**Kick-off: portable ankle continuous passive motion machine**

Our customer hires therapy equipment to hospitals and to patients at home. They need a portable machine that lies on the bed, supports the calf and holds the foot after ankle surgery. It moves the relaxed foot slowly up and down, in and out, or in a blend of both. Only one motion runs at a time, and staff choose it between sessions. Blends are wanted at least every 15 degrees between the two pure motions.

What it must do:

- Stroke 60 degrees at 80 degrees a minute, with 10 N m rated at the ankle and never more than 16 N m.
- Carry a 3 kg foot and 100 N of calf, and take a 200 N push along the shin.
- Keep whatever is set by hand: 20 N m about the shin, 10 N m about an axis square to the sole.
- Take calves of 320 to 400 mm girth, sloping 12 to 25 degrees.
- Hold the foot still if power fails. The patient has a hand-held stop that also works if its cord is cut.
- Keep the 25 mm finger gap of ISO 13854 between whatever holds the foot and the rigid frame, with the toes upright.
- Run 11 hours from its own 6 V battery at a mean 1.4 W, and from the 9 V medical adapter that the customer stocks (5.5 x 2.1 mm plug).

At every setting it stays within 500 mm long, 480 mm wide and 380 mm high, without leads and hand control. One nurse carries it, so the complete set should weigh 4.5 kg.

It works indoors, is wiped with disinfectant and gets dripped on. All that touches foot and calf comes off without special tools between patients. The hirer's own workshop repairs it.

We expect 300 a year. This is a middle-priced product: cost matters, but not ahead of safe motion. Processes and suppliers are open.

The designer's answer:

### What loads the machine

The foot is the small load: 30 N at up to 0.1 m from the ankle gives 3 N m, against 10 N m rated. The patient's push sizes the structure. 200 N along the shin, 100 mm from the arm's root, bends the arm with 20 N m. The hand settings add 20 N m about the shin and 10 N m about the sole's normal.

The three axes that turn the foot must meet in the ankle, or the machine drags the foot as it turns. I put that point 178 mm above the bed.

### One drive, moved round the shin

| Choice | Taken | Alternative | Why it loses |
|---|---|---|---|
| Two motions and blends | one drive pod on a half-circle track | two powered axes | a second 115 g motor, gear train and housing, for motions that never run together |
| Holding the track up | yoke inside the track, hung from two side arches | post under the track | the pod passes the track's bottom and would hit the post |
| Locking the pod | steel tooth in notches | friction clamp | 20 N m at 105 mm is 190 N; at a friction of 0.2 on two faces that needs 480 N of squeeze, renewed at every move |
| Last reduction | worm, then spur gears | one worm wheel | 14 N m from a 0.45 N m gearhead at 40 % needs 78 teeth; at module 1 that is 78 mm, in a pod 64 mm wide |

At either track end the pod moves the foot up and down; at the bottom, in and out. Nineteen notches, 10 degrees apart, give the blends. The footplate turns 90 degrees each way, so the toes can be set upright again after each move.

### Drive that holds without power

The motor turns at 5,000 rpm through 216:1, a 30:1 worm and 48:17 gears, 18,300:1 in all. That gives 98 degrees a minute, so the controller has a reserve over 80 as the battery runs down.

- **Torque:** 0.45 x 30 x 0.40 x 48/17 x 0.95 = 14.5 N m. A current limit, trimmed on each pod, stalls it at 14 N m.
- **Holding:** the worm's lead angle is 4.8 degrees. It locks while friction stays above about 0.08; if the greased, run-in gears fall below that, the motor needs a brake.
- **Gear teeth:** 14 N m at a 24 mm pitch radius is 583 N on teeth 9 mm wide, about 215 MPa at the pinion's root. Quenched and tempered steel yields at about 750 MPa. The flanks see about 1,080 MPa, so their life has to be worked out, and they need nitriding if it falls short.
- **Bearings:** the 200 N push acts 118 mm above the upper bearing, and the bearings are 30.5 mm apart. They see about 980 and 780 N. The gear's 620 N can raise that to 1.4 and 0.95 kN, still below the static ratings of a 6902 and a 6901, about 2.2 and 1.5 kN.

A magnetic encoder reads the output shaft itself, so gear play does not falsify the angle. A pin in a groove stops the arm some 4.5 degrees past the electronic limits.

### Arm, latch and clamp

The arm is two nested leaves of hard stainless spring strip, each 42 x 2.5 mm. 20 N m over 2 x 44 mm³ gives about 230 MPa, a quarter of yield. Under the heel the leaves spread round a PTFE disc.

The latch tooth sits 3.1 mm deep over 4.5 mm of the track's edge. 195 N there is 14 MPa, against a yield of about 240 MPa in the track.

The footplate clamp squeezes a rubber ring of 18.5 mm mean radius. At a friction of 0.6, 10 N m needs 900 N. An M8 stud gives that for about 1.4 N m, or some 25 N at the lever.

### Arches that clear the toes

The toe reaches √(84.5² + 150²) = 172 mm from the ankle, and nothing forces staff to turn the footplate upright. So the arches bow outward, and the rails stand 395 mm apart. Tube of 16 x 3 mm is estimated to stay below 60 MPa, still to be tested.

The trough pivots in the yoke. A bar sliding in a box tube props its knee end, and a thumb screw clamps it. Pins end the travel of track, footplate and strut.

### Pieces and processes at 300 a year

| Pieces | Material | Process | What it asks of the shape |
|---|---|---|---|
| Side tubes | aluminium 6063-T6 | bent soft, aged | 32 and 75 mm bend radii |
| Cross bar | aluminium 6061-T6 | extruded tube, sawn; plugs bonded in, faced, then tapped | even 2 mm walls, which back the plugs' M5 threads |
| Yoke | aluminium A356 | sand-cast; seats milled | 2 degree draft on the horns |
| Track | aluminium 6061-T6 | bar rolled, notches milled, hard anodised | constant section |
| Trough | aluminium 5052-H32 | cut and rolled | a plain cone |
| Carriage, latch lever, strut foot, gusset | acetal | milled | open pockets |
| Connectors, end feet | PA6 | turned | round outsides |
| Gear housing, plates | aluminium 6061-T6 | milled | paired seats in one set-up |
| Worm, pinion, gear | 42CrMo4 | turned, threaded or hobbed | run-out for the cutters |
| Output shaft | stainless 303 | turned | steps fall away from the flange |
| Leaves | spring steel 301 | laser-cut, rolled | large bends, 30 and 45 mm inside |
| Pod shells; sole, clamp lever | PC-ABS; ABS | injection moulded | even walls, draft, side holes drilled later |
| Sleeve, straps, shoe upper | fabric | cut, sewn | shapes that unroll flat |
| Controller case | aluminium 6063-T6 | sawn extrusion | screw ports in the section |

The yoke would otherwise be milled from a block of about 200 x 150 x 40 mm, mostly into chips. The moulds must be paid for over several years.

Motor, worm wheel, bearings, encoder, battery, plugs and hand switch are bought.

### Leads and stop

The controller is a separate box that lies on the bed. One 5 mm lead runs round the frame to the pod, with slack for the whole track. The hand switch feeds the motor bridge's enable line directly, so a cut cord or a pulled plug stops the cycle without software.

### Putting it together and keeping it running

1. Screw the track to the yoke; bond and pin the tubes; slide on cross bar, cross rod and end feet.
2. Close the two carriage halves on the track.
3. Build the pod on the bench and screw it to the carriage.
4. Stack the leaves on the footplate's hub, then screw them to the output flange.
5. Fit latch lever, strut, trough, sleeve and shoe.

The shoe slides off two keyholes once four thumb screws are eased. The sleeve lifts off hook-and-loop. The lower shell comes off with its jog buttons, which opens the way to the pod's board.

### Check against the brief

| Target | Verdict |
|---|---|
| 60 degrees, 80 a minute, 10 N m | stroke met, 30 each way; 98 a minute at full voltage and 14.5 N m by calculation, to be tested on a low battery |
| At most 16 N m | set to 14 N m; to be tested on each pod; a spasm can exceed it |
| Blends every 15 degrees | met: every 10 |
| 3 kg foot, 100 N calf, 200 N push | arm and output bearings met; carriage, frame and the grip of the strut's thumb screw to be tested |
| Settings hold 20 and 10 N m | latch tooth at 14 MPa; carriage, frame and clamp to be tested |
| Calf slope 12 to 25 degrees | met: about 10 to 28 |
| Calf girth 320 to 400 mm | the sleeve is about 325 mm round inside at the knee end, so at 400 it gapes by 75; to be tested on people, with trough and sleeve widened if they pinch |
| Holds without power | to be tested with the gears run in |
| Stop with a cut cord | provided for in the wiring; to be tested |
| 25 mm finger gap | met above the cross bar only unloaded, by calculation: about 27 mm under the clamp lever as the toes go down, about 30 mm under the arm with the pod at the bottom; with the ankle 10 mm lower they would be 17 and 20 mm; the sag of arm and arches under a foot has to be worked out, and the ankle raised if it takes more than 2 mm; shoe to arches estimated at just over 25 mm, but less with the larger shoe until the arches bow out, to be tested |
| 11 hours at 1.4 W | 6 V x 2.8 Ah / 1.4 W = 12 h nominal; to be tested |
| 9 V adapter | the socket fits its plug; running and charging from it to be tested |
| 500 x 480 x 380 mm | met as drawn: about 450 x 423 x 345; the larger shoe and bowed arches have to stay inside too |
| 4.5 kg | missed: estimated 4.7 kg, with a cross bar of 2 mm walls and plugged ends, as a solid one would weigh about 0.2 kg more; arches, clutch and shoe will add some; would the customer accept the rest? |
| Wiping and drips | to be tested; the controller's keys and sockets have open gaps round them, which need seals if liquid gets in |
| Padding and shoe off without special tools | met |
| Repair by the hirer | partly met: the tubes are bonded into the yoke, and a rebuilt drive, or a pod run from another controller, needs the torque limit set again; yoke and tubes are one spare, and the workshop gets a torque arm, which screws to the output flange and at 200 mm presses 70 N on a scale at 14 N m |
| Middle price | not costed; pieces, moulds and assembly have to be priced before release |

Weak spots, open until the change named is made:

- With the footplate not turned upright, the gap between shoe and arch falls to an estimated 10 mm, and 2.5 mm at the hard stops. Turning it is a step of the set-up. The arches have to bow out, at some weight, until 25 mm is left there too; of the 28 mm free a side, the present sole needs at least 15, or 22.5 at the hard stops. If the final sole needs more, the drive has to stay blocked until the toes are upright.
- The shoe's collar comes within about 5 mm of the foam rim, and only just clears it at the flattest calf slope. The larger shoe needs a lower collar, to be tested at that slope.
- There is no slip clutch, so a spasm loads the gears directly. One that carries 10 N m, lets go below 16 and leaves the stop pin on the arm's side has to be worked out, with the 14 N m limit lowered to suit; it takes room in the pod.
- The shoe is 96 mm wide inside and its sole 230 mm long. Broad or bandaged feet may not fit, and long toes overhang. Both sizes have to grow, measured on bandaged feet.
- At the steepest slope the calf's line passes about 15 mm from the ankle axis, which drags the foot. The trough's pivot has to move closer to the ankle.
- The pod clears a flat bed by 17 mm; a soft mattress needs a board. Broader pads have to be tested there, to do without it.

The model below has none of these changes yet. Next:

1. Draw and test the arches, clutch, shoe, pads and trough pivot, and test the finger gaps above the cross bar, with a foot's weight on the arm, and the bar's bonded plugs; release waits for them, for every sum, price and test still open above and for the customer's answer on the weight.
2. Make up the workshop's torque arm, and its spares once the arches are settled; release does not wait.

design.py (build123d, millimetres) builds the pieces and their assembly, and ends with product, the parts list, where each made piece names the folder of its shop programs. Its other words: bodies: what moves as one, the first standing still; joins: how the copies of a body hold; joints: a tree, each at 0 in the pose drawn; stops: copies that meet at the end of a range; loops: pins that close a linkage; couples: gears, screws, belts and cables; springs: their two ends; cables: drawn only; order: each copy with the way it comes from, and how far; show: about six seconds of the product at work; beside: lies by the product; carries: the load of its use; yearly: how many are made in a year; spec: the ratings, loads, sizes and flows of such a product; drives: what moves each axis; tools: tool points with their payload; tolerances: datums, sizes and fits that matter, by piece. Part 1 of 4:

FILE: design.py
"""Portable ankle continuous passive motion machine.

One drive pod slides on a half-circle track under the shin and swings the foot about an axis through the ankle:
up and down from either end of the track, in and out from its bottom, and a blend of both in between.
"""
from collections import namedtuple
from functools import cache
from math import acos, atan2, cos, degrees, hypot, pi, radians, sin, sqrt, tan

from build123d import *


# A hole: its kind, the middle of its mouth, the way it goes in, its sizes and its 90 degree countersink.
# Kinds: drill, flat (flat floor), thru, tap, tap thru, ream, ream thru, seat (bored, flat floor).
Bore = namedtuple("Bore", "kind at along d depth sink", defaults=(0,))
PITCH = {3: 0.5, 4: 0.7, 5: 0.8, 6: 1, 8: 1.25}  # ISO 261 coarse
CLEAR = {3: 3.4, 4: 4.5, 5: 5.5}  # ISO 273 medium
SINK = {3: 6.8, 4: 9.1, 5: 11.3}  # for ISO 10642 heads
DRILL_POINT = 0.3  # length of a 118 degree point, over the diameter
UP, DOWN = (0, 0, 1), (0, 0, -1)
SIDES = (-1, 1)  # near, far
BEARINGS = {"6902": (15, 19.2, 19.8, 28, 7), "6901": (12, 15.8, 16.4, 24, 6), "6800": (10, 12.9, 13.4, 19, 5), "686": (6, 8.2, 8.8, 13, 5)}  # bore, rings' facing diameters, outside, width


def polar(radius, angle):
    return radius * cos(radians(angle)), radius * sin(radians(angle))


def spot(frame, *point):
    """A point of a frame, in the coordinates that the frame stands in."""
    return (frame * Pos(*point)).position


def heading(frame, *way):
    return spot(frame, *way) - frame.position


# ---- The three axes meet in the ankle
ANKLE = (86, 0, 178)  # high enough for the finger gap above the cross bar
SHIN_RISE = 27  # axis A, above the bed
CALF_RISE = 17.5  # the trough, as the strut is set
TRACK_SET, DRIVE_SET, FOOT_SET = -20, -5, 5  # where A, B and C stand, from bottom and neutral
TRACK_TRAVEL, DRIVE_TRAVEL, FOOT_TRAVEL = 90, 30, 90  # each way
TRACK_OVERRUN = 0.5  # A stops this far past each last notch, so that the latch drops in there
DRIVE_STOP = 34  # hard stop of B, each way
SHIN = Pos(ANKLE) * Rot(0, -SHIN_RISE, 0)
POD = SHIN * Rot(TRACK_SET, 0, 0)
ARM = POD * Rot(0, 0, DRIVE_SET)
FOOT = ARM * Rot(FOOT_SET, 0, 0)

# ---- Track
TRACK_X = 67  # from the ankle, along the shin
TRACK_R, TRACK_T, TRACK_W = 105, 8, 22
TRACK_IN, TRACK_OUT = TRACK_R - TRACK_T / 2, TRACK_R + TRACK_T / 2
TRACK_SCREW_ANGLE, TRACK_END_ANGLE, TRACK_END_R = 107, 112, 10  # angles from the bottom
NOTCH_STEP, NOTCH_W, NOTCH_DEEP, NOTCH_LONG, NOTCH_CORNER = 10, 5.1, 5, 5, 1.6  # for a tooth of ground flat stock
TRACK = SHIN * Pos(TRACK_X, 0, 0)


def on_track(radius, angle, side=1):
    """y and z of a point at this angle from the track's bottom."""
    return side * radius * sin(radians(angle)), -radius * cos(radians(angle))


TRACK_SCREW_ANGLES = (-TRACK_SCREW_ANGLE, 0, TRACK_SCREW_ANGLE)
TRACK_HOLES = [Bore("thru", (0, *on_track(TRACK_OUT, angle)), (0, *on_track(-1, angle)), CLEAR[5], TRACK_T + 1, SINK[5] + 0.4) for angle in TRACK_SCREW_ANGLES]

# ---- Base
TUBE_D, TUBE_WALL = 16, 3
RAIL_Y, RAIL_Z, RAIL_END = 197.5, 15, 322
# The arches stand outside the toe's swing, wherever track and footplate are set
TUBE_CORNER_X, TUBE_FOOT_R, TUBE_HOOK_R = -47.5, 32, 75
TUBE_HOOK = (35, 177, 337)  # where the riser's line meets that of the hooked end
TUBE_TIP = (1, 64, 18)  # the hooked end, from the track's centre
CONNECTOR_D, CONNECTOR_L, SLEEVE_BORE = 28, 66, TUBE_D + 0.2
BAR_X, BAR_W, BAR_T, BAR_EDGE, BAR_SEAT, BAR_PLAY = 25, 40, 10, 4, 11, 0.2  # seat: from the rail's axis
BAR_L = 2 * (RAIL_Y - BAR_SEAT)
BAR_WALL, BAR_PLUG_L, BAR_GLUE = 2, 20, 0.1  # the plugs are bonded in with structural epoxy, faced flush, and then tapped
PAD_Y, PAD_D = 165, 20
ROD_X, ROD_TIP = 266, 4.5  # tip: from the rail's axis
ROD_L = 2 * (RAIL_Y - ROD_TIP)
END_FOOT_D, END_FOOT_L, END_FOOT_BORE, END_SCREW_X = 22, 50, 46, 291
END_FOOT_X = RAIL_END - END_FOOT_BORE
END_PAD_X, END_PAD_D, END_PAD_SEAT = 34, 10, 10
END_PAD_SPOT = Bore("flat", (END_PAD_X, 0, -END_FOOT_D / 2), UP, END_PAD_D + 2, END_FOOT_D / 2 - END_PAD_SEAT)
BAR_PLUG_HOLE = Bore("tap", (0, 0, 0), (0, -1, 0), 5, 13)
ROD_HOLES = [*[Bore("tap", (0, s * (RAIL_Y - TUBE_D / 2), 0), (0, -s, 0), 5, 16) for s in SIDES], Bore("tap thru", (-TUBE_D / 2, 0, 0), (1, 0, 0), 5, TUBE_D)]
CONNECTOR_HOLES = [Bore("thru", (BAR_X, -CONNECTOR_D / 2, 0), (0, 1, 0), 9.5, CONNECTOR_D / 2), Bore("thru", (BAR_X, BAR_SEAT, 0), (0, -1, 0), CLEAR[5], BAR_SEAT)]
END_FOOT_HOLES = [Bore("thru", (END_SCREW_X - END_FOOT_X, s * END_FOOT_D / 2, 0), (0, -s, 0), CLEAR[3], END_FOOT_D / 2, SINK[3]) for s in SIDES]

# ---- Yoke: one casting takes both tubes, fills the track's curve up to the trough, and carries track and trough; in the track's frame, parted at its middle
WEB_T, WEB_RIM_W, WEB_RIM_R, WEB_SLOPE_R, WEB_END_ANGLE = 5, 10, 89, 83, 111  # the track is screwed onto the rim
SADDLE_HALF, SADDLE_Z, CAST_DRAFT = 50.7, -12.8, 2  # the opening that the trough swings in, clear of both powder coats
# A horn takes each tube and runs out into the web. Rows: down along the tube from its tip, inner and outer edge, foot and knee side
HORN_ROWS = [(-30, -5, 5, -8, 2), (-27, -9, 9, -13.5, 4.5), (-21, -11.3, 11.3, -16, 6.5), (-13, -13, 13.5, -15.5, 10), (-3, -15, 18, -13.5, 13), (7, -18, 25, -11.5, 13.5),
             (17, -21, 33, -8, 11), (28, -22, 38, -4.5, 6), (40, -20, 36, -1.5, 1.5)]
# Each tube goes to the bottom of its socket, is bonded with structural epoxy, in the frame's fixture, and pinned
SOCKET_D, SOCKET_DEEP, SOCKET_PIN_D, SOCKET_PIN_L, SOCKET_PIN_AT = TUBE_D + 0.5, 34, 4, 24, 10
LUG_W, LUG_END, LUG_OUT, LUG_MOUTH, LUG_CORNER = 16, 22, 67, 68.5, 6  # for the trough's pivots, on the knee side
LUG_FLARE = [(0, 12), (4, 6), (9, 1.8), (15, 0.2), (LUG_END, -0.6)]  # x, and how far it spreads there
TRACK_STOP_R, TRACK_STOP_D, TRACK_STOP_L = 91.5, 3, 20  # pins through the rim

# ---- Calf support: a cone round the calf's axis; x from the ankle
CALF_R, CALF_TAPER = 46, 2.5  # the trough's outside, carried on to the ankle
CALF = Pos(ANKLE) * Rot(0, -CALF_RISE, 0)


def calf_radius(x):
    return CALF_R + x * tan(radians(CALF_TAPER))


TROUGH_T, TROUGH_PIVOT_X, TROUGH_END, TROUGH_PLAY = 2, 82, 266, 0.2
MOUTH, MOUTH_R = [(62, -62), (37, 4), (72, 62)], 35  # the ankle end in x and z; it is set back from the heel below and the instep above
TROUGH_EDGE, TROUGH_EDGE_R, TROUGH_CORNER = [(0, 34), (80, 20), (165, -8), (TROUGH_END, -20)], 200, 12
TROUGH_PIVOT = spot(TRACK.inverse() * CALF, TROUGH_PIVOT_X, 0, 0)
# The trough swings on the dog points of two screws, and the saddle holds it on them; no head lies under the calf
TROUGH_SCREW_D, TROUGH_SCREW_HEAD, TROUGH_SCREW_SUNK, TROUGH_SCREW_L, TROUGH_PIN_D, TROUGH_PIN_L = 6, 9, 1, 17, 4.5, 3.5
SLEEVE_T, SLEEVE_END, SLEEVE_OPENS, SLEEVE_GAP = 4, TROUGH_END + 6, 50, 2  # opens: degrees from the top, and the gap's angle
STRAP_SEAM_X, STRAP_GAP, RIM_D, RIM_UNDER, RIM_AHEAD = 128, 1.5, 11, 4.5, 3  # the padded rim's middle: under the trough's outside, and ahead of the mouth
BINDING_W, BINDING_T = 5.5, 1  # tape on the open edges of sleeve and shoe; its turn over the edge is left out
WEBBING_T, LAP_GAP = 1.5, 0.2

# ---- Strut: a bar slides in a box tube, and a thumb screw presses it against the tube's wall
STRUT_W, STRUT_T, STRUT_WALL, STRUT_EDGE, STRUT_REACH, STRUT_PLAY = 20, 16, 1.8, 2.5, 40, 0.3
STRUT_END, LOWER_STRUT_L, UPPER_STRUT_L, STRUT_CLAMP = 7, 127, 124, 119  # from their pivots
SLIDER_W, SLIDER_T, SLIDER_EDGE, SLIDER_GROOVE = 16, 12, 1, (9.5, 2.5)  # the groove passes the tube's clinch nut
STRUT_RANGE = (-17, 26)
STRUT_SLOT_W, STRUT_STOP_D, STRUT_STOP_L, STRUT_STOP_AT = 6.4, 6, 10, 118  # the pin in the slot ends the travel
STRUT_FOOT_W, STRUT_FOOT_LUG, STRUT_FOOT_ROOT = 40, 9, 26
GUSSET_DROP, GUSSET_X, GUSSET_TIP, GUSSET_FLARE = 15, (-16, 50), 1.5, (18, 55)  # its pivot under the trough; its ends along the trough, and the radii that lead to them
GUSSET_KEEL_R, GUSSET_TONGUE_W, FORK_DEEP, KNUCKLE_PIN_D, GUSSET_SCREW_X = 68, 6, 7, 4, (-2, 10)  # its seat is a little flatter than the rolled trough
GUSSET_RISE, UPPER_STRUT_X = CALF_RISE - CALF_TAPER, ROD_X + STRUT_REACH - (STRUT_T - SLIDER_T) / 2 + STRUT_WALL
TROUGH_KEEL = CALF * Pos(0, 0, -CALF_R) * Rot(0, CALF_TAPER, 0)  # x along the trough's lowest line
GUSSET_AT = (UPPER_STRUT_X - spot(TROUGH_KEEL, 0, 0, -GUSSET_DROP).X) / cos(radians(GUSSET_RISE))
GUSSET = TROUGH_KEEL * Pos(GUSSET_AT, 0, 0)
KNUCKLE = spot(GUSSET, 0, 0, -GUSSET_DROP)
STRUT_SLOT = [KNUCKLE.Z - RAIL_Z - STRUT_STOP_AT + end - side * (STRUT_SLOT_W - STRUT_STOP_D) / 2 for end, side in zip(STRUT_RANGE, SIDES)]
LOWER_STRUT_HOLES = [Bore("thru", (0, -STRUT_W / 2, 0), (0, 1, 0), 5.2, STRUT_W), Bore("thru", (STRUT_T / 2, 0, STRUT_CLAMP), (-1, 0, 0), 6.4, STRUT_WALL)]
UPPER_STRUT_HOLES = [Bore("ream thru", (0, -SLIDER_W / 2, 0), (0, 1, 0), KNUCKLE_PIN_D - 0.02, SLIDER_W),
                     Bore("ream thru", (-SLIDER_T / 2, 0, -STRUT_STOP_AT), (1, 0, 0), STRUT_STOP_D - 0.02, SLIDER_T - SLIDER_GROOVE[1])]
STRUT_FOOT_HOLES = [Bore("thru", (STRUT_REACH, -STRUT_FOOT_W / 2, 0), (0, 1, 0), 5.2, STRUT_FOOT_W / 2), Bore("tap thru", (STRUT_REACH, STRUT_FOOT_W / 2, 0), (0, -1, 0), 5, STRUT_FOOT_W / 2),
                    Bore("flat", (-CONNECTOR_D / 2, 0, 0), (1, 0, 0), 10, 1), Bore("thru", (1 - CONNECTOR_D / 2, 0, 0), (1, 0, 0), 5.2, CONNECTOR_D / 2 - 1)]
GUSSET_HOLES = [*[Bore("tap", (x, 0, 0), DOWN, 3, 6.8) for x in GUSSET_SCREW_X], Bore("thru", (0, -GUSSET_TONGUE_W / 2, -GUSSET_DROP), (0, 1, 0), KNUCKLE_PIN_D + 0.1, GUSSET_TONGUE_W)]
TROUGH_HOLES = [*[Bore("thru", (TROUGH_PIVOT_X, s * calf_radius(TROUGH_PIVOT_X), 0), (0, -s, 0), TROUGH_PIN_D + 0.2, TROUGH_T + 1) for s in SIDES],
                *[Bore("thru", tuple(spot(CALF.inverse() * GUSSET, x, 0, 0)), tuple(heading(CALF.inverse() * GUSSET, *UP)), CLEAR[3], TROUGH_T + 1) for x in GUSSET_SCREW_X]]

# ---- Pod shells; z from their seam
SEAM_Z = -129  # from the ankle
SHELL_WALL, SHELL_DRAFT, END_DRAFT = 2.5, 1, 3  # the mould shuts off on the end wall, at the cable's notch
BARREL_R, POD_HALF, POD_END, POD_CORNER = 33, 32, 124, 8
POD_DEEP, BARREL_DEEP, POD_EDGE = 36, 37, 5
ROOF_Z, ROOF_HALF, ROOF_END, ROOF_EDGE, TOWER_Z = 18.5, 30, 123, 3, 22.5
SKIRT_BORE, SKIRT_WALL, GASKET_T, ROOF_BOSS_D = 40, 2, 1.5, 8  # roof and skirt squeeze a foam gasket by a third
LIP_HIGH, LIP_INSET, LIP_PLAY = 2.2, 1.5, 0.15
BOSS_AT, BOSS_D, BOSS_PILOT, WELL_D = (112, -18), 5.9, 2.3, 6.4
BUSH_Y, BUSH_NECK, BUSH_FLANGE, LEAD_D = -6, 8, 11, 5
TICK_R, TICK_W, TICK_DEEP, TICK_STEP = (24.5, 29.5), 0.8, 0.4, 10  # angle scale
JOG_ANGLE, JOG_Z, JOG_D, JOG_LONG = 112, -11, 8, 11  # angle from the pod's length
SIDE_SCREW_X, SIDE_SCREW_Z = 15, -8
ROOF_SCREWS = [(37, 8), (100, 0)]
SHELL = POD * Pos(0, 0, SEAM_Z)
SIDE_SKIN = POD_HALF + SIDE_SCREW_Z * tan(radians(SHELL_DRAFT))
JOG_SKIN = BARREL_R + JOG_Z * tan(radians(SHELL_DRAFT))
SIDE_HOLES = [Bore("thru", (SIDE_SCREW_X, s * SIDE_SKIN, SIDE_SCREW_Z), (0, -s, 0), CLEAR[3], SHELL_WALL + 1) for s in SIDES]
JOG_HOLES = [Bore("thru", (*polar(JOG_SKIN, s * JOG_ANGLE), JOG_Z), (*polar(-1, s * JOG_ANGLE), 0), JOG_D, SHELL_WALL + 1) for s in SIDES]

# ---- Drive; z from the joint between top plate and gear housing
CASE_Z = -122  # from the ankle
CASE = POD * Pos(0, 0, CASE_Z)
MODULE, PRESSURE_ANGLE, BACKLASH = 1, 20, 0.08
GEAR_TEETH, PINION_TEETH, WHEEL_TEETH, GEARHEAD, MOTOR_RPM = 48, 17, 30, 216, 5000
WORM_PITCH_D, WORM_LEAD_ANGLE = 12, 4.8  # locks itself
WORM_LEAD = pi * MODULE / cos(radians(WORM_LEAD_ANGLE))
WHEEL_PITCH_D = WHEEL_TEETH * WORM_LEAD / pi
PINION_ANGLE = -16
PINION_AT = polar(MODULE * (GEAR_TEETH + PINION_TEETH) / 2, PINION_ANGLE)
WORM_X, WORM_Y, WORM_Z = 31, PINION_AT[1] + (WHEEL_PITCH_D + WORM_PITCH_D) / 2, -19
GEAR_Z, GEAR_BORE, GEAR_HUB_D, PINION_Z, WHEEL_W, WHEEL_BORE = (-9.5, -0.5), 14, 24, (-10, -0.5), 9, 12
GEAR_HUB_END, LOWER_BEARING_Z, END_PLAY = -23.5, -24, 0.15
FLANGE_D, FLANGE_Z, FLANGE_SCREW_R, PILOT_D, SEAL_NECK_D, SEAL_GRIP = 36, (14, 20), 13, 10, 20, 0.3
# The angle is read without contact, and so without play, from a magnet in the output shaft's end
SENSOR_SHAFT_D, SENSOR_SHAFT_Z, MAGNET_D, MAGNET_T, SENSOR_BODY = 9, -33.3, 6, 2.5, (3.9, 4.9, 1.6)
# Parallel keys, DIN 6885 A in hubs D10: width, length, and the floor of the seat and the roof of the keyway from the axis
Key = namedtuple("Key", "w length seat roof")
GEAR_KEY, WHEEL_KEY, KEYWAY_PLAY, GEAR_KEY_Z = Key(5, 20, 4, 9.3), Key(4, 8, 3.5, 7.8), 0.04, -12
STOP_PIN_R, STOP_PIN_D, STOP_PIN_L, STOP_GROOVE_W, STOP_GROOVE_DEEP = 18.5, 4, 12, 4.4, 4
TIGHT, PRESS = 0.01, 0.02  # journals: m5, or g5 where they slide into a bearing that is already in its seat; the gear's seat
WHEEL_SEAT_D = WHEEL_BORE + 0.04  # s6 in the wheel's H7 bore, ISO 286: the fit holds the wheel against the worm's side thrust
PLATE_T, PLATE_HALF, PLATE_END = 8, 27.5, 106
# Turned pieces: each diameter runs from its z to the next one
OUTPUT_SHAFT = [(SENSOR_SHAFT_D, SENSOR_SHAFT_Z), (12 + TIGHT, -30), (GEAR_BORE + PRESS, LOWER_BEARING_Z), (15 + TIGHT, 0), (18, 7), (SEAL_NECK_D, PLATE_T), (FLANGE_D, FLANGE_Z[0]), (PILOT_D, FLANGE_Z[1]), (0, 27.5)]
PINION_SHAFT = [(10 + TIGHT, -28.8), (WHEEL_SEAT_D, LOWER_BEARING_Z), (14, WORM_Z + WHEEL_W / 2), (MODULE * (PINION_TEETH + 2), PINION_Z[0]), (12.5, PINION_Z[1]), (10 - TIGHT, 0), (0, 4.8)]
GEAR_BLANK = [(GEAR_HUB_D, GEAR_HUB_END), (MODULE * (GEAR_TEETH + 2), GEAR_Z[0]), (18, GEAR_Z[1]), (0, 0)]
WORM_THREAD_Z, WORM_CHAMFER, WORM_NECK_D, WORM_JOURNAL_Z, TAIL_BEARING_Z = (-8, 8), 2.4, 9, 17, -17.6
# The 6901 at the motor's end takes the worm's thrust both ways, between collar and circlip; the tail floats in its 686
WORM_BLANK = [(6 - TIGHT, -17.3), (8, -12.2), (WORM_PITCH_D + 2 * MODULE, WORM_THREAD_Z[0]), (WORM_NECK_D, WORM_THREAD_Z[1]), (15, 15), (12 + TIGHT, WORM_JOURNAL_Z), (0, 25.6)]
CLIP_GROOVE_D, CLIP_T, CLIP_GROOVE = 11.5, 1, (WORM_JOURNAL_Z + 6, WORM_JOURNAL_Z + 7.1)  # DIN 471 12
WORM_ROOT_D = WORM_PITCH_D - 2.5 * MODULE
WORM_GAP = WORM_LEAD / 2 + BACKLASH - 2.5 * MODULE * tan(radians(PRESSURE_ANGLE))  # at the root
WORM_SOCKET, WORM_SOCKET_DEEP, TONGUE_T = (7.4, 4.2, 1.6), 5, 4  # length, width, corner
# The housing is closed all round, and is packed with 15 g of synthetic worm-gear grease, NLGI 1, for life
HOUSING_X, HOUSING_HALF, HOUSING_DEEP, HOUSING_NOSE_R, HOUSING_CUP_DEEP = (9, 56), 28, 33.5, 16, 12.5
GEAR_ROOM_R, GEAR_ROOM_DEEP, WHEEL_ROOM_R, WELL_R = 26, 10.5, 17.2, 12.8
EAR_W, EAR_HALF, EAR_RAMP, EAR_Z = 9, 29.2, 8, (-19, -10.5)
BOARD_PAD_D, BOARD_PAD_H = 7, 2.5
CASE_SCREWS, CASE_DOWELS = [(51, -20), (24, 20), (42, 20)], [(33, 20), (51, -3.5)]
BOARD_SCREWS = [(14, -19), (14, 20), (50, -20)]
MOTOR_D, MOTOR_L, GEARHEAD_L, MOTOR_PILOT, MOTOR_SCREW_R = 25, 56, 26, 10, 10
MOTOR_PLATE_W, MOTOR_PLATE_T, MOTOR_PLATE_PITCH = 29, 4, 22
SPIGOT_D, SPIGOT_L, SPIGOT_BORE, MOTOR_SCREW_SEAT = 23.97, 2, 20, 1  # it centres the motor in the worm bearing's seat, and holds that bearing in
MOTOR_PLATE_SCREWS = [(a * MOTOR_PLATE_PITCH / 2, b * MOTOR_PLATE_PITCH / 2) for a in SIDES for b in SIDES]
BOARD_T, POD_BOARD_X, POD_BOARD_HALF, POD_TONGUE_HALF = 1.6, (-26, 8, 92), 26, 15  # the jog buttons pass beside its tongue
WORM_AXIS = CASE * Location(Plane((WORM_X, WORM_Y, WORM_Z), x_dir=(0, 1, 0), z_dir=(1, 0, 0)))
MOTOR_PLATE = WORM_AXIS * Pos(0, 0, HOUSING_X[1] - WORM_X)
MOTOR = MOTOR_PLATE * Pos(0, 0, MOTOR_PLATE_T)
POD_BOARD = CASE * Pos(0, 0, -HOUSING_DEEP - BOARD_PAD_H - BOARD_T)
POD_PLUGS = {"lead": (76, -19), "motor": (66, -9), "near jog": (-21, -5), "far jog": (-21, 5)}
PINION_TURN = PINION_ANGLE + 180 + 180 / PINION_TEETH + (PINION_ANGLE - DRIVE_SET) * GEAR_TEETH / PINION_TEETH
WORM_TURN = 180 - (PINION_AT[0] - WORM_X - radians(PINION_TURN - 90) * WHEEL_PITCH_D / 2) * 360 / WORM_LEAD
OUTPUT = CASE * Rot(0, 0, DRIVE_SET)
PINION = CASE * Pos(*PINION_AT) * Rot(0, 0, PINION_TURN)
WORM = WORM_AXIS * Rot(0, 0, WORM_TURN)

# ---- Carriage and latch; x from the track's middle, z from the top plate
CARRIAGE_Z = CASE_Z + PLATE_T
CARRIAGE = POD * Pos(TRACK_X, 0, CARRIAGE_Z)
CARRIAGE_HALF, CARRIAGE_H, CARRIAGE_L, CARRIAGE_ROUND, CARRIAGE_CORNER, CARRIAGE_PLAY = 23, 26, 24, 10, 10.5, 0.15  # length of each half
CARRIAGE_GROOVE, CARRIAGE_LIP = TRACK_W / 2 + 0.25, 6.3  # the lips hook over the track's edges, and the yoke's rim passes between them
CHEEK_HALF, CHEEK_H, SPRING_BLOCK_END, SPRING_BLOCK_Z = 6.5, 33, 34, (4, 19.5)  # the latch's bearing, and the block behind it that holds its spring
CARRIAGE_SCREW_X, CARRIAGE_SCREW_Y, CARRIAGE_SEAT_Z, CARRIAGE_SEAT_D = 16.5, 12.5, 17, 10.5
SPACER_D, SPACER_BORE, SPACER_FLANGE_D, SPACER_FLANGE_T, SPACER_GRIP = 7, 4.4, 10, 1.5, 0.05
CARRIAGE_SLEEVE = [(SPACER_D + SPACER_GRIP, 0), (SPACER_FLANGE_D, CARRIAGE_SEAT_Z), (0, CARRIAGE_SEAT_Z + SPACER_FLANGE_T)]
# The blade hangs on a pin; pressing the side lever's nose swings its tooth out of the notch, toward the knee
LATCH_T, LATCH_SLOT, LATCH_FLOOR, LATCH_PIVOT, LATCH_HUB_R, LATCH_PIN_L, LATCH_LIFT = 5, 5.2, 6, (10.5, 28), 4, 12, 21
LATCH_TOOTH_Z = -CARRIAGE_Z - TRACK_IN - NOTCH_DEEP + NOTCH_CORNER + 0.3  # it bears on the notch's flanks, and stops short of its round corners
LATCH_BACK, LATCH_TAIL_TOP = LATCH_PIVOT[0] + LATCH_HUB_R, 28.5
LATCH_STOP_X = LATCH_PIVOT[0] + Vector(LATCH_HUB_R, LATCH_TOOTH_Z - LATCH_PIVOT[1]).rotate(Axis.Z, LATCH_LIFT).X  # the slot's end
SPRING_Z, SPRING_L, SPRING_D, SPRING_WIRE, SPRING_FREE, SPRING_COILS = 14.5, 16.5, 5, 0.55, 20, 10
SIDE_LEVER_X, SIDE_LEVER_Y, SIDE_LEVER_Z, SIDE_LEVER_EDGE = (-26, 39), (-50, -42), (4.5, 13), 3
UPRIGHT_X, UPRIGHT_Y, UPRIGHT_TOP, LATCH_SCREW_X, LATCH_SCREW_Z = 25, (-14, -8), 29, (29, 35), 24
CARRIAGE_SCREW_HOLES = [Bore("ream thru", (CARRIAGE_SCREW_X, s * CARRIAGE_SCREW_Y, CARRIAGE_SEAT_Z), DOWN, SPACER_D, CARRIAGE_SEAT_Z, SPACER_D + 0.8) for s in SIDES]
CARRIAGE_SEATS = [Bore("flat", (*hole.at[:2], CARRIAGE_H), DOWN, CARRIAGE_SEAT_D, CARRIAGE_H - CARRIAGE_SEAT_Z) for hole in CARRIAGE_SCREW_HOLES]
SPRING_POCKET = Bore("flat", (CARRIAGE_LIP, 0, SPRING_Z), (1, 0, 0), SPRING_D + 0.5, LATCH_BACK + SPRING_L - CARRIAGE_LIP)
LATCH_PIN_HOLE = Bore("ream thru", (LATCH_PIVOT[0], -CHEEK_HALF, LATCH_PIVOT[1]), (0, 1, 0), 2.97, 2 * CHEEK_HALF)
LATCH_HOLES = [Bore("thru", (LATCH_PIVOT[0], -LATCH_T / 2, LATCH_PIVOT[1]), (0, 1, 0), 3.1, LATCH_T), *[Bore("tap thru", (x, -LATCH_T / 2, LATCH_SCREW_Z), (0, 1, 0), 3, LATCH_T) for x in LATCH_SCREW_X]]
SIDE_LEVER_HOLES = [Bore("thru", (x, -LATCH_T / 2, LATCH_SCREW_Z), (0, -1, 0), CLEAR[3], -UPRIGHT_Y[0] - LATCH_T / 2) for x in LATCH_SCREW_X]
SHOULDER = Vector(-CARRIAGE_Z - CARRIAGE_H + CARRIAGE_ROUND, CARRIAGE_HALF - CARRIAGE_ROUND)  # the middle of the carriage's round shoulder, from the track's centre
TRACK_STOP_ANGLE = TRACK_TRAVEL + TRACK_OVERRUN + degrees(atan2(SHOULDER.Y, SHOULDER.X) + acos((SHOULDER.length ** 2 + TRACK_STOP_R ** 2 - (CARRIAGE_ROUND + TRACK_STOP_D / 2) ** 2) / (2 * SHOULDER.length * TRACK_STOP_R)))

PLATE_TOP_HOLES = [*[Bore("tap thru", (TRACK_X + a * CARRIAGE_SCREW_X, b * CARRIAGE_SCREW_Y, PLATE_T), DOWN, 4, PLATE_T) for a in SIDES for b in SIDES],
                   *[Bore("tap thru", (*p, PLATE_T), DOWN, 3, PLATE_T) for p in ROOF_SCREWS], *[Bore("flat", (*p, PLATE_T), DOWN, 6.2, 3.3) for p in CASE_SCREWS]]
PLATE_UNDER_HOLES = [Bore("seat", (0, 0, 0), UP, 27.98, 7, 28.8), Bore("seat", (*PINION_AT, 0), UP, 18.98, 5, 19.8), Bore("thru", (0, 0, 7), UP, 23, 1), Bore("flat", (*PINION_AT, 5), UP, 15, 1),
                     *[Bore("thru", (*p, 0), UP, CLEAR[3], PLATE_T) for p in CASE_SCREWS], *[Bore("ream thru", (*p, 0), UP, 3.02, PLATE_T, 3.8) for p in CASE_DOWELS]]
HOUSING_TOP_HOLES = [*[hole for p, d, wide in (((0, 0), 24, 6), (PINION_AT, 19, 5))
                       for hole in (Bore("seat", (*p, LOWER_BEARING_Z), DOWN, d, wide + END_PLAY, d + 0.8), Bore("flat", (*p, LOWER_BEARING_Z - wide - END_PLAY), DOWN, d - 4, 1))],
                     *[Bore("tap", (*p, 0), DOWN, 3, 8.5) for p in CASE_SCREWS], *[Bore("ream", (*p, 0), DOWN, 2.98, 5, 3.8) for p in CASE_DOWELS]]
WORM_MOUTH, TAIL_SEAT_X, TAIL_FLOOR_X = (HOUSING_X[1], WORM_Y, WORM_Z), 19, WORM_X + TAIL_BEARING_Z
HOUSING_END_HOLES = [Bore("seat", WORM_MOUTH, (-1, 0, 0), 24, SPIGOT_L + 6.05, 24.8), Bore("flat", WORM_MOUTH, (-1, 0, 0), 19, 10.5), Bore("flat", WORM_MOUTH, (-1, 0, 0), 15, HOUSING_X[1] - TAIL_SEAT_X),
                     Bore("seat", (TAIL_SEAT_X, WORM_Y, WORM_Z), (-1, 0, 0), 13 - TIGHT, TAIL_SEAT_X - TAIL_FLOOR_X), Bore("flat", (TAIL_FLOOR_X, WORM_Y, WORM_Z), (-1, 0, 0), 10, 1),
                     *[Bore("tap", (HOUSING_X[1], WORM_Y + y, WORM_Z + z), (-1, 0, 0), 3, 7) for y, z in MOTOR_PLATE_SCREWS]]
HOUSING_UNDER_HOLES = [*[Bore("tap", (*p, -HOUSING_DEEP - BOARD_PAD_H), UP, 3, 5.5) for p in BOARD_SCREWS], Bore("thru", (0, 0, -HOUSING_DEEP), UP, SENSOR_SHAFT_D + 1, 3)]
HOUSING_SIDE_HOLES = [Bore("tap", (SIDE_SCREW_X, s * EAR_HALF, SEAM_Z + SIDE_SCREW_Z - CASE_Z), (0, -s, 0), 3, 6.5) for s in SIDES]
MOTOR_SCREW_HOLES = [Bore("thru", (s * MOTOR_SCREW_R, 0, MOTOR_SCREW_SEAT), UP, CLEAR[3], MOTOR_PLATE_T - MOTOR_SCREW_SEAT, SINK[3]) for s in SIDES]
MOTOR_PLATE_HOLES = [Bore("flat", (0, 0, -SPIGOT_L), UP, SPIGOT_BORE, SPIGOT_L + MOTOR_SCREW_SEAT), Bore("ream thru", (0, 0, MOTOR_SCREW_SEAT), UP, MOTOR_PILOT + 0.03, MOTOR_PLATE_T - MOTOR_SCREW_SEAT),
                     *[Bore("flat", (s * MOTOR_SCREW_R, 0, -SPIGOT_L), UP, 8.5, SPIGOT_L + MOTOR_SCREW_SEAT) for s in SIDES], *MOTOR_SCREW_HOLES,
                     *[Bore("thru", (*p, 0), UP, CLEAR[3], MOTOR_PLATE_T) for p in MOTOR_PLATE_SCREWS]]
FLANGE_SCREWS = [polar(FLANGE_SCREW_R, 45 + 90 * k) for k in range(4)]
FLANGE_HOLES = [Bore("tap thru", (*p, FLANGE_Z[1]), DOWN, 4, FLANGE_Z[1] - FLANGE_Z[0]) for p in FLANGE_SCREWS]
GEAR_PIN_HOLE = Bore("ream thru", (-STOP_PIN_R, 0, GEAR_Z[1]), DOWN, STOP_PIN_D - 0.02, GEAR_Z[1] - GEAR_Z[0], 4.6)

# ---- Arm: two leaves from the output flange to under the heel
LEAF_Z = CASE_Z + FLANGE_Z[1]
# Two spring leaves lie on each other at the pod, part at the bend, and take a PTFE disc between them under the heel
LEAF_W, LEAF_T, LEAF_REACH, OUTER_LEAF_R, INNER_LEAF_R, POINTER_R = 42, 2.5, 106.5, 30, 45, 27
SLIP_T, FRICTION_T, FRICTION_BORE, HUB_T = 6, 1, 32, 6
HUB_SLEEVE_D, LEAF_EYE_D, HUB_PIN_R, HUB_PIN_D, HUB_PIN_L, HUB_SCREW_R = 14, 14.3, 13, 5, 8, 14
INNER_LEAF_REACH = LEAF_REACH - LEAF_T - SLIP_T
LEAF = ARM * Pos(0, 0, LEAF_Z)

# ---- Footplate and shoe; x toward the toes from axis C, z up from the plate's top
FOOTPLATE_T = 4
HUB_Z = (-FOOTPLATE_T - HUB_T, -FOOTPLATE_T)
LEAVES_Z = HUB_Z[0] - FRICTION_T - 2 * LEAF_T - SLIP_T
SOLE = FOOT * Location(Plane((-LEAF_REACH - LEAVES_Z, 0, 0), x_dir=(0, 0, 1), z_dir=(1, 0, 0)))
HUB_BLANK = [(HUB_SLEEVE_D, LEAVES_Z + 0.7), (LEAF_W, HUB_Z[0]), (HUB_SLEEVE_D, HUB_Z[1]), (0, -0.2)]
HUB_SCREWS = [polar(HUB_SCREW_R, 45 + 90 * k) for k in range(4)]
HUB_THREAD = Bore("tap thru", (0, 0, HUB_BLANK[0][1]), UP, 8, HUB_BLANK[-1][1] - HUB_BLANK[0][1], 9)
HUB_HOLES = [*[Bore("tap thru", (*p, HUB_Z[0]), UP, 3, HUB_T) for p in HUB_SCREWS], Bore("ream thru", (HUB_PIN_R, 0, HUB_Z[0]), UP, HUB_PIN_D - 0.02, HUB_T, 5.6)]
FOOTPLATE_X, FOOTPLATE_HALF, TAB_Y, TAB_BEND_R, TAB_SCREW_Z = (-60, 116), 37, 59.5, 4, 12
TABS = [(34, 28, 36), (-30, 20, 20)]  # x, width, height
KEYHOLES, KEYHOLE_SLIDE, KEYHOLE_ENTRY, KEYHOLE_SLOT = (-44, 85), 11, 11, 6.2
FOOTPLATE_HOLES = [*[Bore("thru", (*p, 0), DOWN, CLEAR[3], FOOTPLATE_T, SINK[3]) for p in HUB_SCREWS],
                   *[Bore("tap thru", (x, s * (TAB_Y + FOOTPLATE_T), TAB_SCREW_Z), (0, -s, 0), 4, FOOTPLATE_T) for x, _, _ in TABS for s in SIDES]]
SHOE_POST = [(10, -FOOTPLATE_T - 2.8), (KEYHOLE_SLOT - 0.4, -FOOTPLATE_T - 0.3), (3, 0), (4, 1.5), (0, 7)]
SHOE_POST_SLOT = (1.6, 1.2)  # width, depth
SOLE_SIDE = [(-80, 57.5, 56.5), (150, 57.5, 40)]  # x, half width, corner radius
SOLE_TOP, SOLE_WALL, SOLE_EDGE = 24, 3, 4
SOLE_RIB, SOLE_CELL_R, SOLE_RIB_X, SOLE_RIB_Y, INSERT_BOSS_D = 1.8, 2, (-30, 34, 100, 130), (-26, 0, 26), 10
INSOLE_Z, INSOLE_FALL, INSOLE_T = 18, 3, 3  # the insole's top is flush with the rim
FOOTBED_T, FOOTBED_INSET, FOOTBED_NOTCH = 3, 5, (24, 3.5)  # the straps pass between it and the wall; notch: length and depth, for their rivets
# Each end of each strap is two plies, hot-cut and box-stitched together, and hangs on two rivets with washers through the sole's wall
RIVET_Z, RIVET_D, RIVET_PITCH, RIVET_WASHER_T, WEBBING_END_Z, PATCH_L = 9.5, 3, 12, 0.5, 3.3, 40
SOLE_SKIN, RIVET_SKIN = (SOLE_SIDE[0][1] - (SOLE_TOP - z) * tan(radians(SHELL_DRAFT)) for z in (TAB_SCREW_Z, RIVET_Z))
UPPER_HALF, UPPER_T, VAMP_R = RIVET_SKIN - SOLE_WALL - 2 * WEBBING_T, 3, 30  # 96 mm inside
NEAR_FLAP, FAR_FLAP = (1, -UPPER_T), (-1, 0)  # side, and height of its top
INSTEP_AT, INSTEP_FALL, VAMP_FRONT, VAMP_BACK = (90, 73), 35, 122, -46  # back: along the instep
HEEL_AT, HEEL_LEAN, HEEL_HIGH = (-22, 22), 15, 58
COLLAR = [(10, 66), (-6, 68)]  # the dip under the ankle bone
STRAP_W, TOE_STRAP_AT, INSTEP_STRAP_AT = 25, 17, -30
LOOP_DROP, LOOP_PITCH, LOOP_WIRE, LOOP_SPAN, LOOP_R, STRAP_TAIL = 33, 10, 2.5, 32, 3, -18  # the strap's tail ends beyond the instep's middle
EYE_ANGLE, PLY_GAP = 45, 0.05  # under the loop, the tab's second ply turns in and lies on the first
INSTEP = Pos(INSTEP_AT[0], 0, INSTEP_AT[1]) * Rot(0, INSTEP_FALL, 0)
HEEL = Pos(HEEL_AT[0], 0, HEEL_AT[1]) * Rot(0, HEEL_LEAN, 0)
INSOLE = Pos(0, 0, INSOLE_Z) * Rot(0, INSOLE_FALL, 0)
RIVET_X = [INSTEP_AT[0] + at / cos(radians(INSTEP_FALL)) - (INSTEP_AT[1] - RIVET_Z) * tan(radians(INSTEP_FALL)) for at in (TOE_STRAP_AT, INSTEP_STRAP_AT)]
RIVET_HOLES = [Bore("thru", (x + a * RIVET_PITCH / 2, s * RIVET_SKIN, RIVET_Z), (0, -s, 0), RIVET_D + 0.2, SOLE_WALL + 2 * WEBBING_T) for x in RIVET_X for s in SIDES for a in SIDES]

# ---- Clamp lever; z away from the leaves, x along its handle
WASHER_T, WAVE_T, LEVER_TURN, LEVER_EASE = 2, 0.5, -15, 180
LEVER_R, LEVER_H, LEVER_EDGE, LEVER_CAP_D, LEVER_CAP_T = 22, 13, 6, 24, 1
STUD_FLATS, STUD_GLUE = 20, 0.15  # the stud's head bears on the washers, so that no plastic is clamped
CLAMP_STUD = [(8, -16), (6.3, -2.5), (23.2, 0), (0, LEVER_H - LEVER_CAP_T)]
LEVER_OFF = 360 * (-CLAMP_STUD[0][1] - WASHER_T - WAVE_T) / PITCH[8]  # turned so far, the stud has left the hub
LEVER_ROWS = [(12, 16, 11), (22, 14, 11.5), (32, 12, 13), (42, 13, 16), (52, 13.5, 17.5), (60, 11.5, 15.5), (65, 7.5, 10.5), (67, 3.5, 5)]  # x, half width, height
LEVER_WALL, LEVER_RIB, LEVER_RIBS, LEVER_BOSS_D = 2.5, 1.3, 3, 27  # it is hollow toward the leaves
LEVER_WASHER = SOLE * Pos(0, 0, LEAVES_Z) * Rot(0, 180, 0)
LEVER = LEVER_WASHER * Pos(0, 0, WASHER_T + WAVE_T) * Rot(0, 0, LEVER_TURN)

# ---- Controller; y from its front face, z from the bed
BOX = Pos(-47, -60, 0) * Rot(0, 0, 1)
BOX_W, BOX_H, BOX_L, BOX_CORNER, BOX_CAP_T, BOX_CAP_PROUD = 80, 31, 168, 4.5, 4, 0.5
BOX_WALL, BOX_SIDE, BOX_GROOVES, BOX_GROOVE = 1.8, 2.6, (10, 15.5, 21), (0.9, 1.6)
BOX_SCREWS = [(s * 34.5, z) for s in SIDES for z in (5.5, 25.5)]
BOX_PORT_D, BOX_RIB, MAIN_BOARD_Z, BOARD_PLAY = 5.8, (2.2, 1.4), 9.5, 0.3
BOX_RECESS, OVERLAY_T, OVERLAY_INSET = (62, 0.4), 0.5, 0.8  # the field for the label on top; the foil that covers the front cap's screws
BOX_INSIDE = BOX_W / 2 - BOX_CAP_PROUD - BOX_SIDE
MAIN_BOARD_W, MAIN_BOARD_L = 2 * (BOX_INSIDE - BOARD_PLAY), BOX_L - 2 * (BOX_CAP_T + BOARD_PLAY)
BOARD_TOP_Z, PANEL_UP = MAIN_BOARD_Z + BOARD_T, 4  # the keys' axis above the board
PANEL_Z = BOARD_TOP_Z + PANEL_UP
KEY_X, KEY_D, ROCKER_X, ROCKER, LAMP_X, LAMP_PITCH = (13, 27), 11, -4, (6, 12), -30.5, 5
INLET_X, INLET_D, SOCKET_UP = -20, 11, 6.5  # the inlet takes the body of a 5.5 x 2.1 plug
JACK_X, JACK_D, JACK_UP, LEAD_SOCKET_X, LEAD_PLUG_D = 27, 9, 7, -18, 12.5  # at the rear: 3.5 mm jack and mini-DIN
FRONT_EDGE, REAR_EDGE = BOX_CAP_T + BOARD_PLAY + 0.3, BOX_L - BOX_CAP_T - BOARD_PLAY - 0.3
INLET_PIN, JACK_PIN = (INLET_X, FRONT_EDGE + 13.7), (JACK_X - 0.9, REAR_EDGE - 5.2)
# Plated slots for the blades of the DC-005 socket and of the jack: pin, x and y from it, length, turn; holes for the mini-DIN's shield, from its face
BLADE_SLOTS = [(INLET_PIN, 0, 0, 3, 0), (INLET_PIN, 0, -6, 3, 0), (INLET_PIN, 4.7, -3, 3, 90), (JACK_PIN, 0, 0, 2, 0), (JACK_PIN, 2, -2.4, 2, 0), (JACK_PIN, 2, -7.9, 2, 0)]
SHIELD_PINS, SHIELD_PIN_D = [(-6.75, -5.5), (0, -4.7), (6.75, -5.5)], 2.3
# The pack lies on a pad of foam tape, and two cable ties strap it to the board; they pass 1 mm under the roof
BATTERY, BATTERY_Y, BATTERY_EDGE, BATTERY_PAD = (52, 73, 15), 100, 1.5, (50, 56, 0.5)
TIE_W, TIE_T, TIE_HEAD, TIE_PITCH, TIE_HOLE_D = 3.6, 1.1, (4, 6, 6), 44, 4.2
TIE_Y = [BATTERY_Y + s * TIE_PITCH / 2 for s in SIDES]
TIE_HOLES = [(s * (BATTERY[0] + TIE_T) / 2, y) for y in TIE_Y for s in SIDES]
BATTERY_PLUG = (28, 141)
BOX_CAP_HOLES = [Bore("thru", (x, 0, z), (0, 1, 0), CLEAR[3], BOX_CAP_T, SINK[3]) for x, z in BOX_SCREWS]
BOX_PORTS = [Bore("tap", (x, y, z), (0, way, 0), 3, 8) for x, z in BOX_SCREWS for y, way in ((BOX_CAP_T, 1), (BOX_L - BOX_CAP_T, -1))]
BOX_REAR = BOX * Pos(0, BOX_L, 0) * Rot(0, 0, 180)
MAIN_BOARD = BOX * Pos(0, 0, MAIN_BOARD_Z)
BOARD_TOP = MAIN_BOARD * Pos(0, 0, BOARD_T)


# ======================================== Features that many pieces share

def sketch_of(points, radii=0):
    """A polygon; radii rounds all its corners, or is a list with one radius a corner."""
    with BuildSketch() as sketch:
        Polygon(*points, align=None)
        for point, radius in zip(points, radii if isinstance(radii, list) else [radii] * len(points)):
            if radius:
                fillet(sketch.vertices().sort_by_distance((*point, 0))[0], radius)
    return sketch.sketch


def revolved(outline):
    """A solid round z from points (r, z)."""
    with BuildPart() as part:
        revolve(Plane.XZ * sketch_of(outline), Axis.Z)
    return part.part


def turned_outline(steps, bore=0, edge=0.3, face=0):
    """Points (r, z) of a stepped round piece, from its lower end up, with its outside edges broken. A shoulder narrower than face becomes a lead-in."""
    points, before = [(bore / 2, steps[0][1])], 0
    for (d, z0), (after, z1) in zip(steps, steps[1:]):
        points += [(d / 2 - edge, z0)] * (d > before + 2 * (edge + face)) + [(d / 2, z0 + edge)] if d > before and z1 - z0 > 1 else [(d / 2, z0)]
        points += [(d / 2, z1 - edge), (d / 2 - edge, z1)] if d > after and z1 - z0 > 1 else [(d / 2, z1)]
        before = d
    return [*points, (bore / 2, steps[-1][1])]


def core_of(bore):
    """Diameter and depth of the drilling under a tapped or reamed hole."""
    if bore.kind.startswith("tap"):
        return round(bore.d - PITCH[bore.d], 1), bore.depth + 3 * PITCH[bore.d]
    return round(bore.d) - 0.2, bore.depth + 1


def bore_shape(bore):
    r, edge = bore.d / 2, bore.sink / 2
    points = [(0, -1), *([(edge, -1), (edge, 0), (r, edge - r)] if edge else [(r, -1)]), (r, bore.depth)]
    if bore.kind in ("tap", "ream"):
        d, depth = core_of(bore)
        return revolved([*points, (d / 2, bore.depth), (d / 2, depth), (0, depth + DRILL_POINT * d)])
    return revolved([*points, (0, bore.depth + (DRILL_POINT * bore.d if bore.kind == "drill" else 0))])


def drill(bores):
    add([Plane(bore.at, z_dir=bore.along) * bore_shape(bore) for bore in bores], mode=Mode.SUBTRACT)

def slab(sketch, z0, z1, mode=Mode.ADD, on=Plane.XY, taper=0):
    """Extrudes a sketch from z0 to z1 along the normal of a plane."""
    extrude(on.offset(z0) * sketch, amount=abs(z1 - z0), dir=on.z_dir * (1 if z1 > z0 else -1), taper=taper, mode=mode)


def disc(d, at=(0, 0), bore=0):
    with BuildSketch() as sketch, Locations(at):
        Circle(d / 2)
        if bore:
            Circle(bore / 2, mode=Mode.SUBTRACT)
    return sketch.sketch


def oblong(x0, x1, y0, y1, radii=0):
    return sketch_of([(x0, y0), (x1, y0), (x1, y1), (x0, y1)], radii)


def slot(a, b, width):
    with BuildSketch() as sketch:
        SlotCenterPoint(((a[0] + b[0]) / 2, (a[1] + b[1]) / 2), b, width)
    return sketch.sketch


def arc_slot(radius, middle, half, width):
    with BuildSketch() as sketch:
        SlotArc(Edge.make_three_point_arc(*[polar(radius, middle + turn) for turn in (-half, 0, half)]), width)
    return sketch.sketch


def bullet(radius, end, corner):
    """Round about the origin on its -x side, and square with rounded corners at x = end."""
    with BuildSketch() as sketch:
        Circle(radius)
        add(oblong(0, end, -radius, radius, [0, corner, corner, 0]))
    return sketch.sketch


def panel(line, way, outline, thickness):
    """Bent sheet: a line swept along a way, trimmed to an outline in x and z, and thickened away from the line's side."""
    window = extrude_free(Plane.XZ * outline, 300)
    skin = [face for edge in line.edges() for face in (Face.extrude(edge, way) & window or Compound([])).faces()]
    return Solid.thicken(Shell(skin), thickness)


def extrude_free(sketch, reach):
    with BuildPart() as part:
        extrude(sketch, amount=reach, both=True)
    return part.part


def dome(left, right, high, draft):
    """A full, round arch over the line from left to right, leaning in by the draft at both feet."""
    middle, half, lean = (left + right) / 2, (right - left) / 2, tan(radians(draft))
    points = [(left, 0), (middle - 0.75 * half, 0.73 * high), (middle, high), (middle + 0.75 * half, 0.73 * high), (right, 0)]
    rise = 1.6 * abs(high)
    return Edge.make_spline([Vector(point) for point in points], [Vector(lean * rise, 1.6 * high) * 0.6, Vector(lean * rise, -1.6 * high) * 0.6], parameters=[0, 1, 2, 3, 4], scale=False)


def gear_outline(teeth, pitch_d):
    """Involute teeth, the first one on +x."""
    base, root, tip = pitch_d / 2 * cos(radians(PRESSURE_ANGLE)), pitch_d / 2 - 1.25 * MODULE, pitch_d / 2 + MODULE
    involute = lambda r: tan(acos(base / r)) - acos(base / r)
    half = lambda r: degrees(pi / (2 * teeth) - BACKLASH / pitch_d + involute(pitch_d / 2) - involute(max(r, base)))
    radii = [root + (tip - root) * k / 6 for k in range(7)]
    with BuildSketch() as sketch:
        with BuildLine():
            for turn in (360 * k / teeth for k in range(teeth)):
                for side in SIDES:
                    Spline(*[polar(r, turn + side * half(r)) for r in radii])
                RadiusArc(polar(tip, turn - half(tip)), polar(tip, turn + half(tip)), -tip)
                RadiusArc(polar(root, turn + half(root)), polar(root, turn + 360 / teeth - half(root)), -root)
        make_face()
    return sketch.sketch


def cut_teeth(teeth, z0, z1):
    slab(oblong(-teeth, teeth, -teeth, teeth).cut(gear_outline(teeth, MODULE * teeth)), z0, z1, Mode.SUBTRACT)


def key_outline(key, z=0):
    """In y and z."""
    return slot((0, z - (key.length - key.w) / 2), (0, z + (key.length - key.w) / 2), key.w)


def cut_key_seat(key, z):
    slab(key_outline(key, z), key.seat, key.roof, Mode.SUBTRACT, Plane.YZ)


def cut_keyway(key, z0, z1):
    slab(oblong(0, key.roof, -(key.w + KEYWAY_PLAY) / 2, (key.w + KEYWAY_PLAY) / 2), z0, z1, Mode.SUBTRACT)


ALONG_Y = Plane((0, 0, 0), x_dir=(1, 0, 0), z_dir=(0, -1, 0))  # sketches in x and z; its normal is -y


def across(sketch, y0, y1, mode=Mode.ADD):
    """Extrudes a sketch in x and z from y0 to y1."""
    slab(sketch, -y1, -y0, mode, ALONG_Y)


# ======================================== Base

def tube_corners(side):
    """The side tube's centre line, from the rail's end to the hooked end, about the rail's axis."""
    rail = Vector(0, side * RAIL_Y, RAIL_Z)
    hook = Vector(TUBE_HOOK[0], side * TUBE_HOOK[1], TUBE_HOOK[2])
    return [Vector(RAIL_END, 0, 0), Vector(TUBE_CORNER_X, 0, 0), hook - rail, spot(TRACK, TUBE_TIP[0], side * TUBE_TIP[1], TUBE_TIP[2]) - rail]


def hook_way(side):
    *_, hook, tip = tube_corners(side)
    return (tip - hook).normalized()


def tube_socket(side):
    """On the hooked end's tip, with z up the tube; in the track's frame."""
    up = -heading(TRACK.inverse(), *hook_way(side))
    return Plane((TUBE_TIP[0], side * TUBE_TIP[1], TUBE_TIP[2]), x_dir=Vector(1, 0, 0) - up * up.X, z_dir=up)


def pin_hole(socket, across):
    """For the spring pin, through a tube or horn of this width."""
    return Bore("thru", tuple(spot(socket, -across / 2, 0, SOCKET_PIN_AT)), tuple(heading(socket, 1, 0, 0)), SOCKET_PIN_D, across)


def tube_holes(side):
    return [*[Bore("thru", (x, -TUBE_D / 2, 0), (0, 1, 0), CLEAR[5], TUBE_D) for x in (BAR_X, ROD_X)],
            *[Bore("tap thru", (END_SCREW_X, s * TUBE_D / 2, 0), (0, -s, 0), 3, TUBE_WALL + 1) for s in SIDES],
            pin_hole(Pos(0, -side * RAIL_Y, -RAIL_Z) * TRACK * tube_socket(side).location, TUBE_D)]


def make_side_tube(side):
    corners = tube_corners(side)
    with BuildPart() as part:
        with BuildLine() as centre:
            FilletPolyline(*corners, radius=[TUBE_FOOT_R, TUBE_HOOK_R])
        sweep(Plane.YZ.offset(RAIL_END) * disc(TUBE_D, bore=TUBE_D - 2 * TUBE_WALL), centre.line)
        drill(tube_holes(side))
    return part.part


def make_near_side_tube():
    return make_side_tube(-1)


def make_far_side_tube():
    return make_side_tube(1)


CONNECTOR_BLANK = [(CONNECTOR_D, 0), (0, CONNECTOR_L)]
END_FOOT_BLANK = [(END_FOOT_D, 0), (0, END_FOOT_L)]
ROUND_EDGE = 1.5


def make_connector():
    with BuildPart() as part:
        add(Rot(0, 90, 0) * revolved(turned_outline(CONNECTOR_BLANK, SLEEVE_BORE, ROUND_EDGE)))
        across(oblong(BAR_X - BAR_W / 2 - BAR_PLAY, BAR_X + BAR_W / 2 + BAR_PLAY, -BAR_T / 2 - BAR_PLAY, BAR_T / 2 + BAR_PLAY, BAR_EDGE), BAR_SEAT, CONNECTOR_D, Mode.SUBTRACT)
        drill(CONNECTOR_HOLES)
    return part.part


def make_end_foot():
    with BuildPart() as part:
        add(Rot(0, 90, 0) * revolved(turned_outline(END_FOOT_BLANK, 0, ROUND_EDGE)))
        slab(disc(SLEEVE_BORE), 0, END_FOOT_BORE, Mode.SUBTRACT, Plane.YZ)
        drill([END_PAD_SPOT, *END_FOOT_HOLES])
    return part.part


def bar_section(inset):
    x, z = BAR_W / 2 - inset, BAR_T / 2 - inset
    return oblong(-x, x, -z, z, BAR_EDGE - inset)


def make_cross_bar():
    with BuildPart() as part:
        across(bar_section(0), -BAR_L / 2, BAR_L / 2)
        across(bar_section(BAR_WALL), -BAR_L, BAR_L, Mode.SUBTRACT)
    return part.part


def make_bar_plug():
    """Its outer face is flush with the bar's end, and bears on the connector."""
    with BuildPart() as part:
        across(bar_section(BAR_WALL + BAR_GLUE), -BAR_PLUG_L, 0)
        drill([BAR_PLUG_HOLE])
    return part.part


def make_cross_rod():
    with BuildPart() as part:
        across(disc(TUBE_D), -ROD_L / 2, ROD_L / 2)
        for side in SIDES:
            slab(disc(TUBE_D, (side * RAIL_Y, 0)), -TUBE_D, TUBE_D, Mode.SUBTRACT, Plane.YZ)
        drill(ROD_HOLES)
    return part.part


# ======================================== Track and calf support

NOTCH_ANGLES = range(-TRACK_TRAVEL, TRACK_TRAVEL + 1, NOTCH_STEP)


def make_track(drilled=True):
    notch = oblong(-NOTCH_W / 2, NOTCH_W / 2, -TRACK_IN - NOTCH_DEEP, 2 - TRACK_IN, [NOTCH_CORNER, NOTCH_CORNER, 0, 0])
    with BuildPart() as part:
        revolve(Rot(-TRACK_END_ANGLE, 0, 0) * (Plane.XZ * oblong(-TRACK_W / 2, TRACK_W / 2, -TRACK_OUT, -TRACK_IN)), Axis.X, 2 * TRACK_END_ANGLE)
        fillet(part.edges().filter_by(GeomType.LINE).filter_by(lambda edge: edge.length < TRACK_W / 2), TRACK_END_R)
        with BuildSketch(Plane.YZ.offset(TRACK_W / 2)):
            add([Rot(0, 0, angle) * notch for angle in NOTCH_ANGLES])
        extrude(amount=-NOTCH_LONG, mode=Mode.SUBTRACT)
        if drilled:
            drill(TRACK_HOLES)
    return part.part


SOCKETS = [tube_socket(side).location for side in SIDES]
SOCKET_HOLES = [Bore("drill", tuple(spot(socket, 0, 0, SOCKET_DEEP)), tuple(heading(socket, *DOWN)), SOCKET_D, SOCKET_DEEP) for socket in SOCKETS]
SOCKET_PIN_HOLES = [pin_hole(socket, 2 * TUBE_D) for socket in SOCKETS]
RIM_HOLES = [Bore("tap", (0, *on_track(TRACK_IN, angle)), (0, *on_track(-1, angle)), 5, 9.5) for angle in TRACK_SCREW_ANGLES]
TRACK_STOP_HOLES = [Bore("ream thru", (WEB_RIM_W / 2, *on_track(TRACK_STOP_R, TRACK_STOP_ANGLE, side)), (-1, 0, 0), TRACK_STOP_D - 0.02, WEB_RIM_W) for side in SIDES]
LUG_HOLES = [Bore("tap thru", (TROUGH_PIVOT.X, side * LUG_MOUTH, TROUGH_PIVOT.Z), (0, -side, 0), TROUGH_SCREW_D, LUG_MOUTH - SADDLE_HALF + 0.5, TROUGH_SCREW_HEAD + 2 * TROUGH_SCREW_SUNK) for side in SIDES]
YOKE_HOLES = SOCKET_HOLES + SOCKET_PIN_HOLES + RIM_HOLES + TRACK_STOP_HOLES + LUG_HOLES


@cache
def yoke_horn():
    """The far one, without the lug for the trough's pivot."""
    up = tube_socket(1).z_dir
    along = Plane((0, *TUBE_TIP[1:]), x_dir=(0, up.Z, -up.Y), z_dir=(0, -up.Y, -up.Z))
    with BuildPart() as part:
        loft([along.offset(down) * Face(Wire([dome(inner, outer, high, CAST_DRAFT) for high in sides])) for down, inner, outer, *sides in HORN_ROWS])
    return part.part


def yoke_lug():
    with BuildPart() as part:
        plan = lambda spread: oblong(SADDLE_HALF - LUG_W - spread, LUG_OUT + spread, TROUGH_PIVOT.Z - LUG_W / 2 - spread, TROUGH_PIVOT.Z + LUG_W / 2 + spread, LUG_CORNER + spread)
        loft([Plane.YZ.offset(x) * plan(spread) for x, spread in LUG_FLARE])
        fillet(part.edges().group_by(Axis.X)[-1], 4)
    return part.part
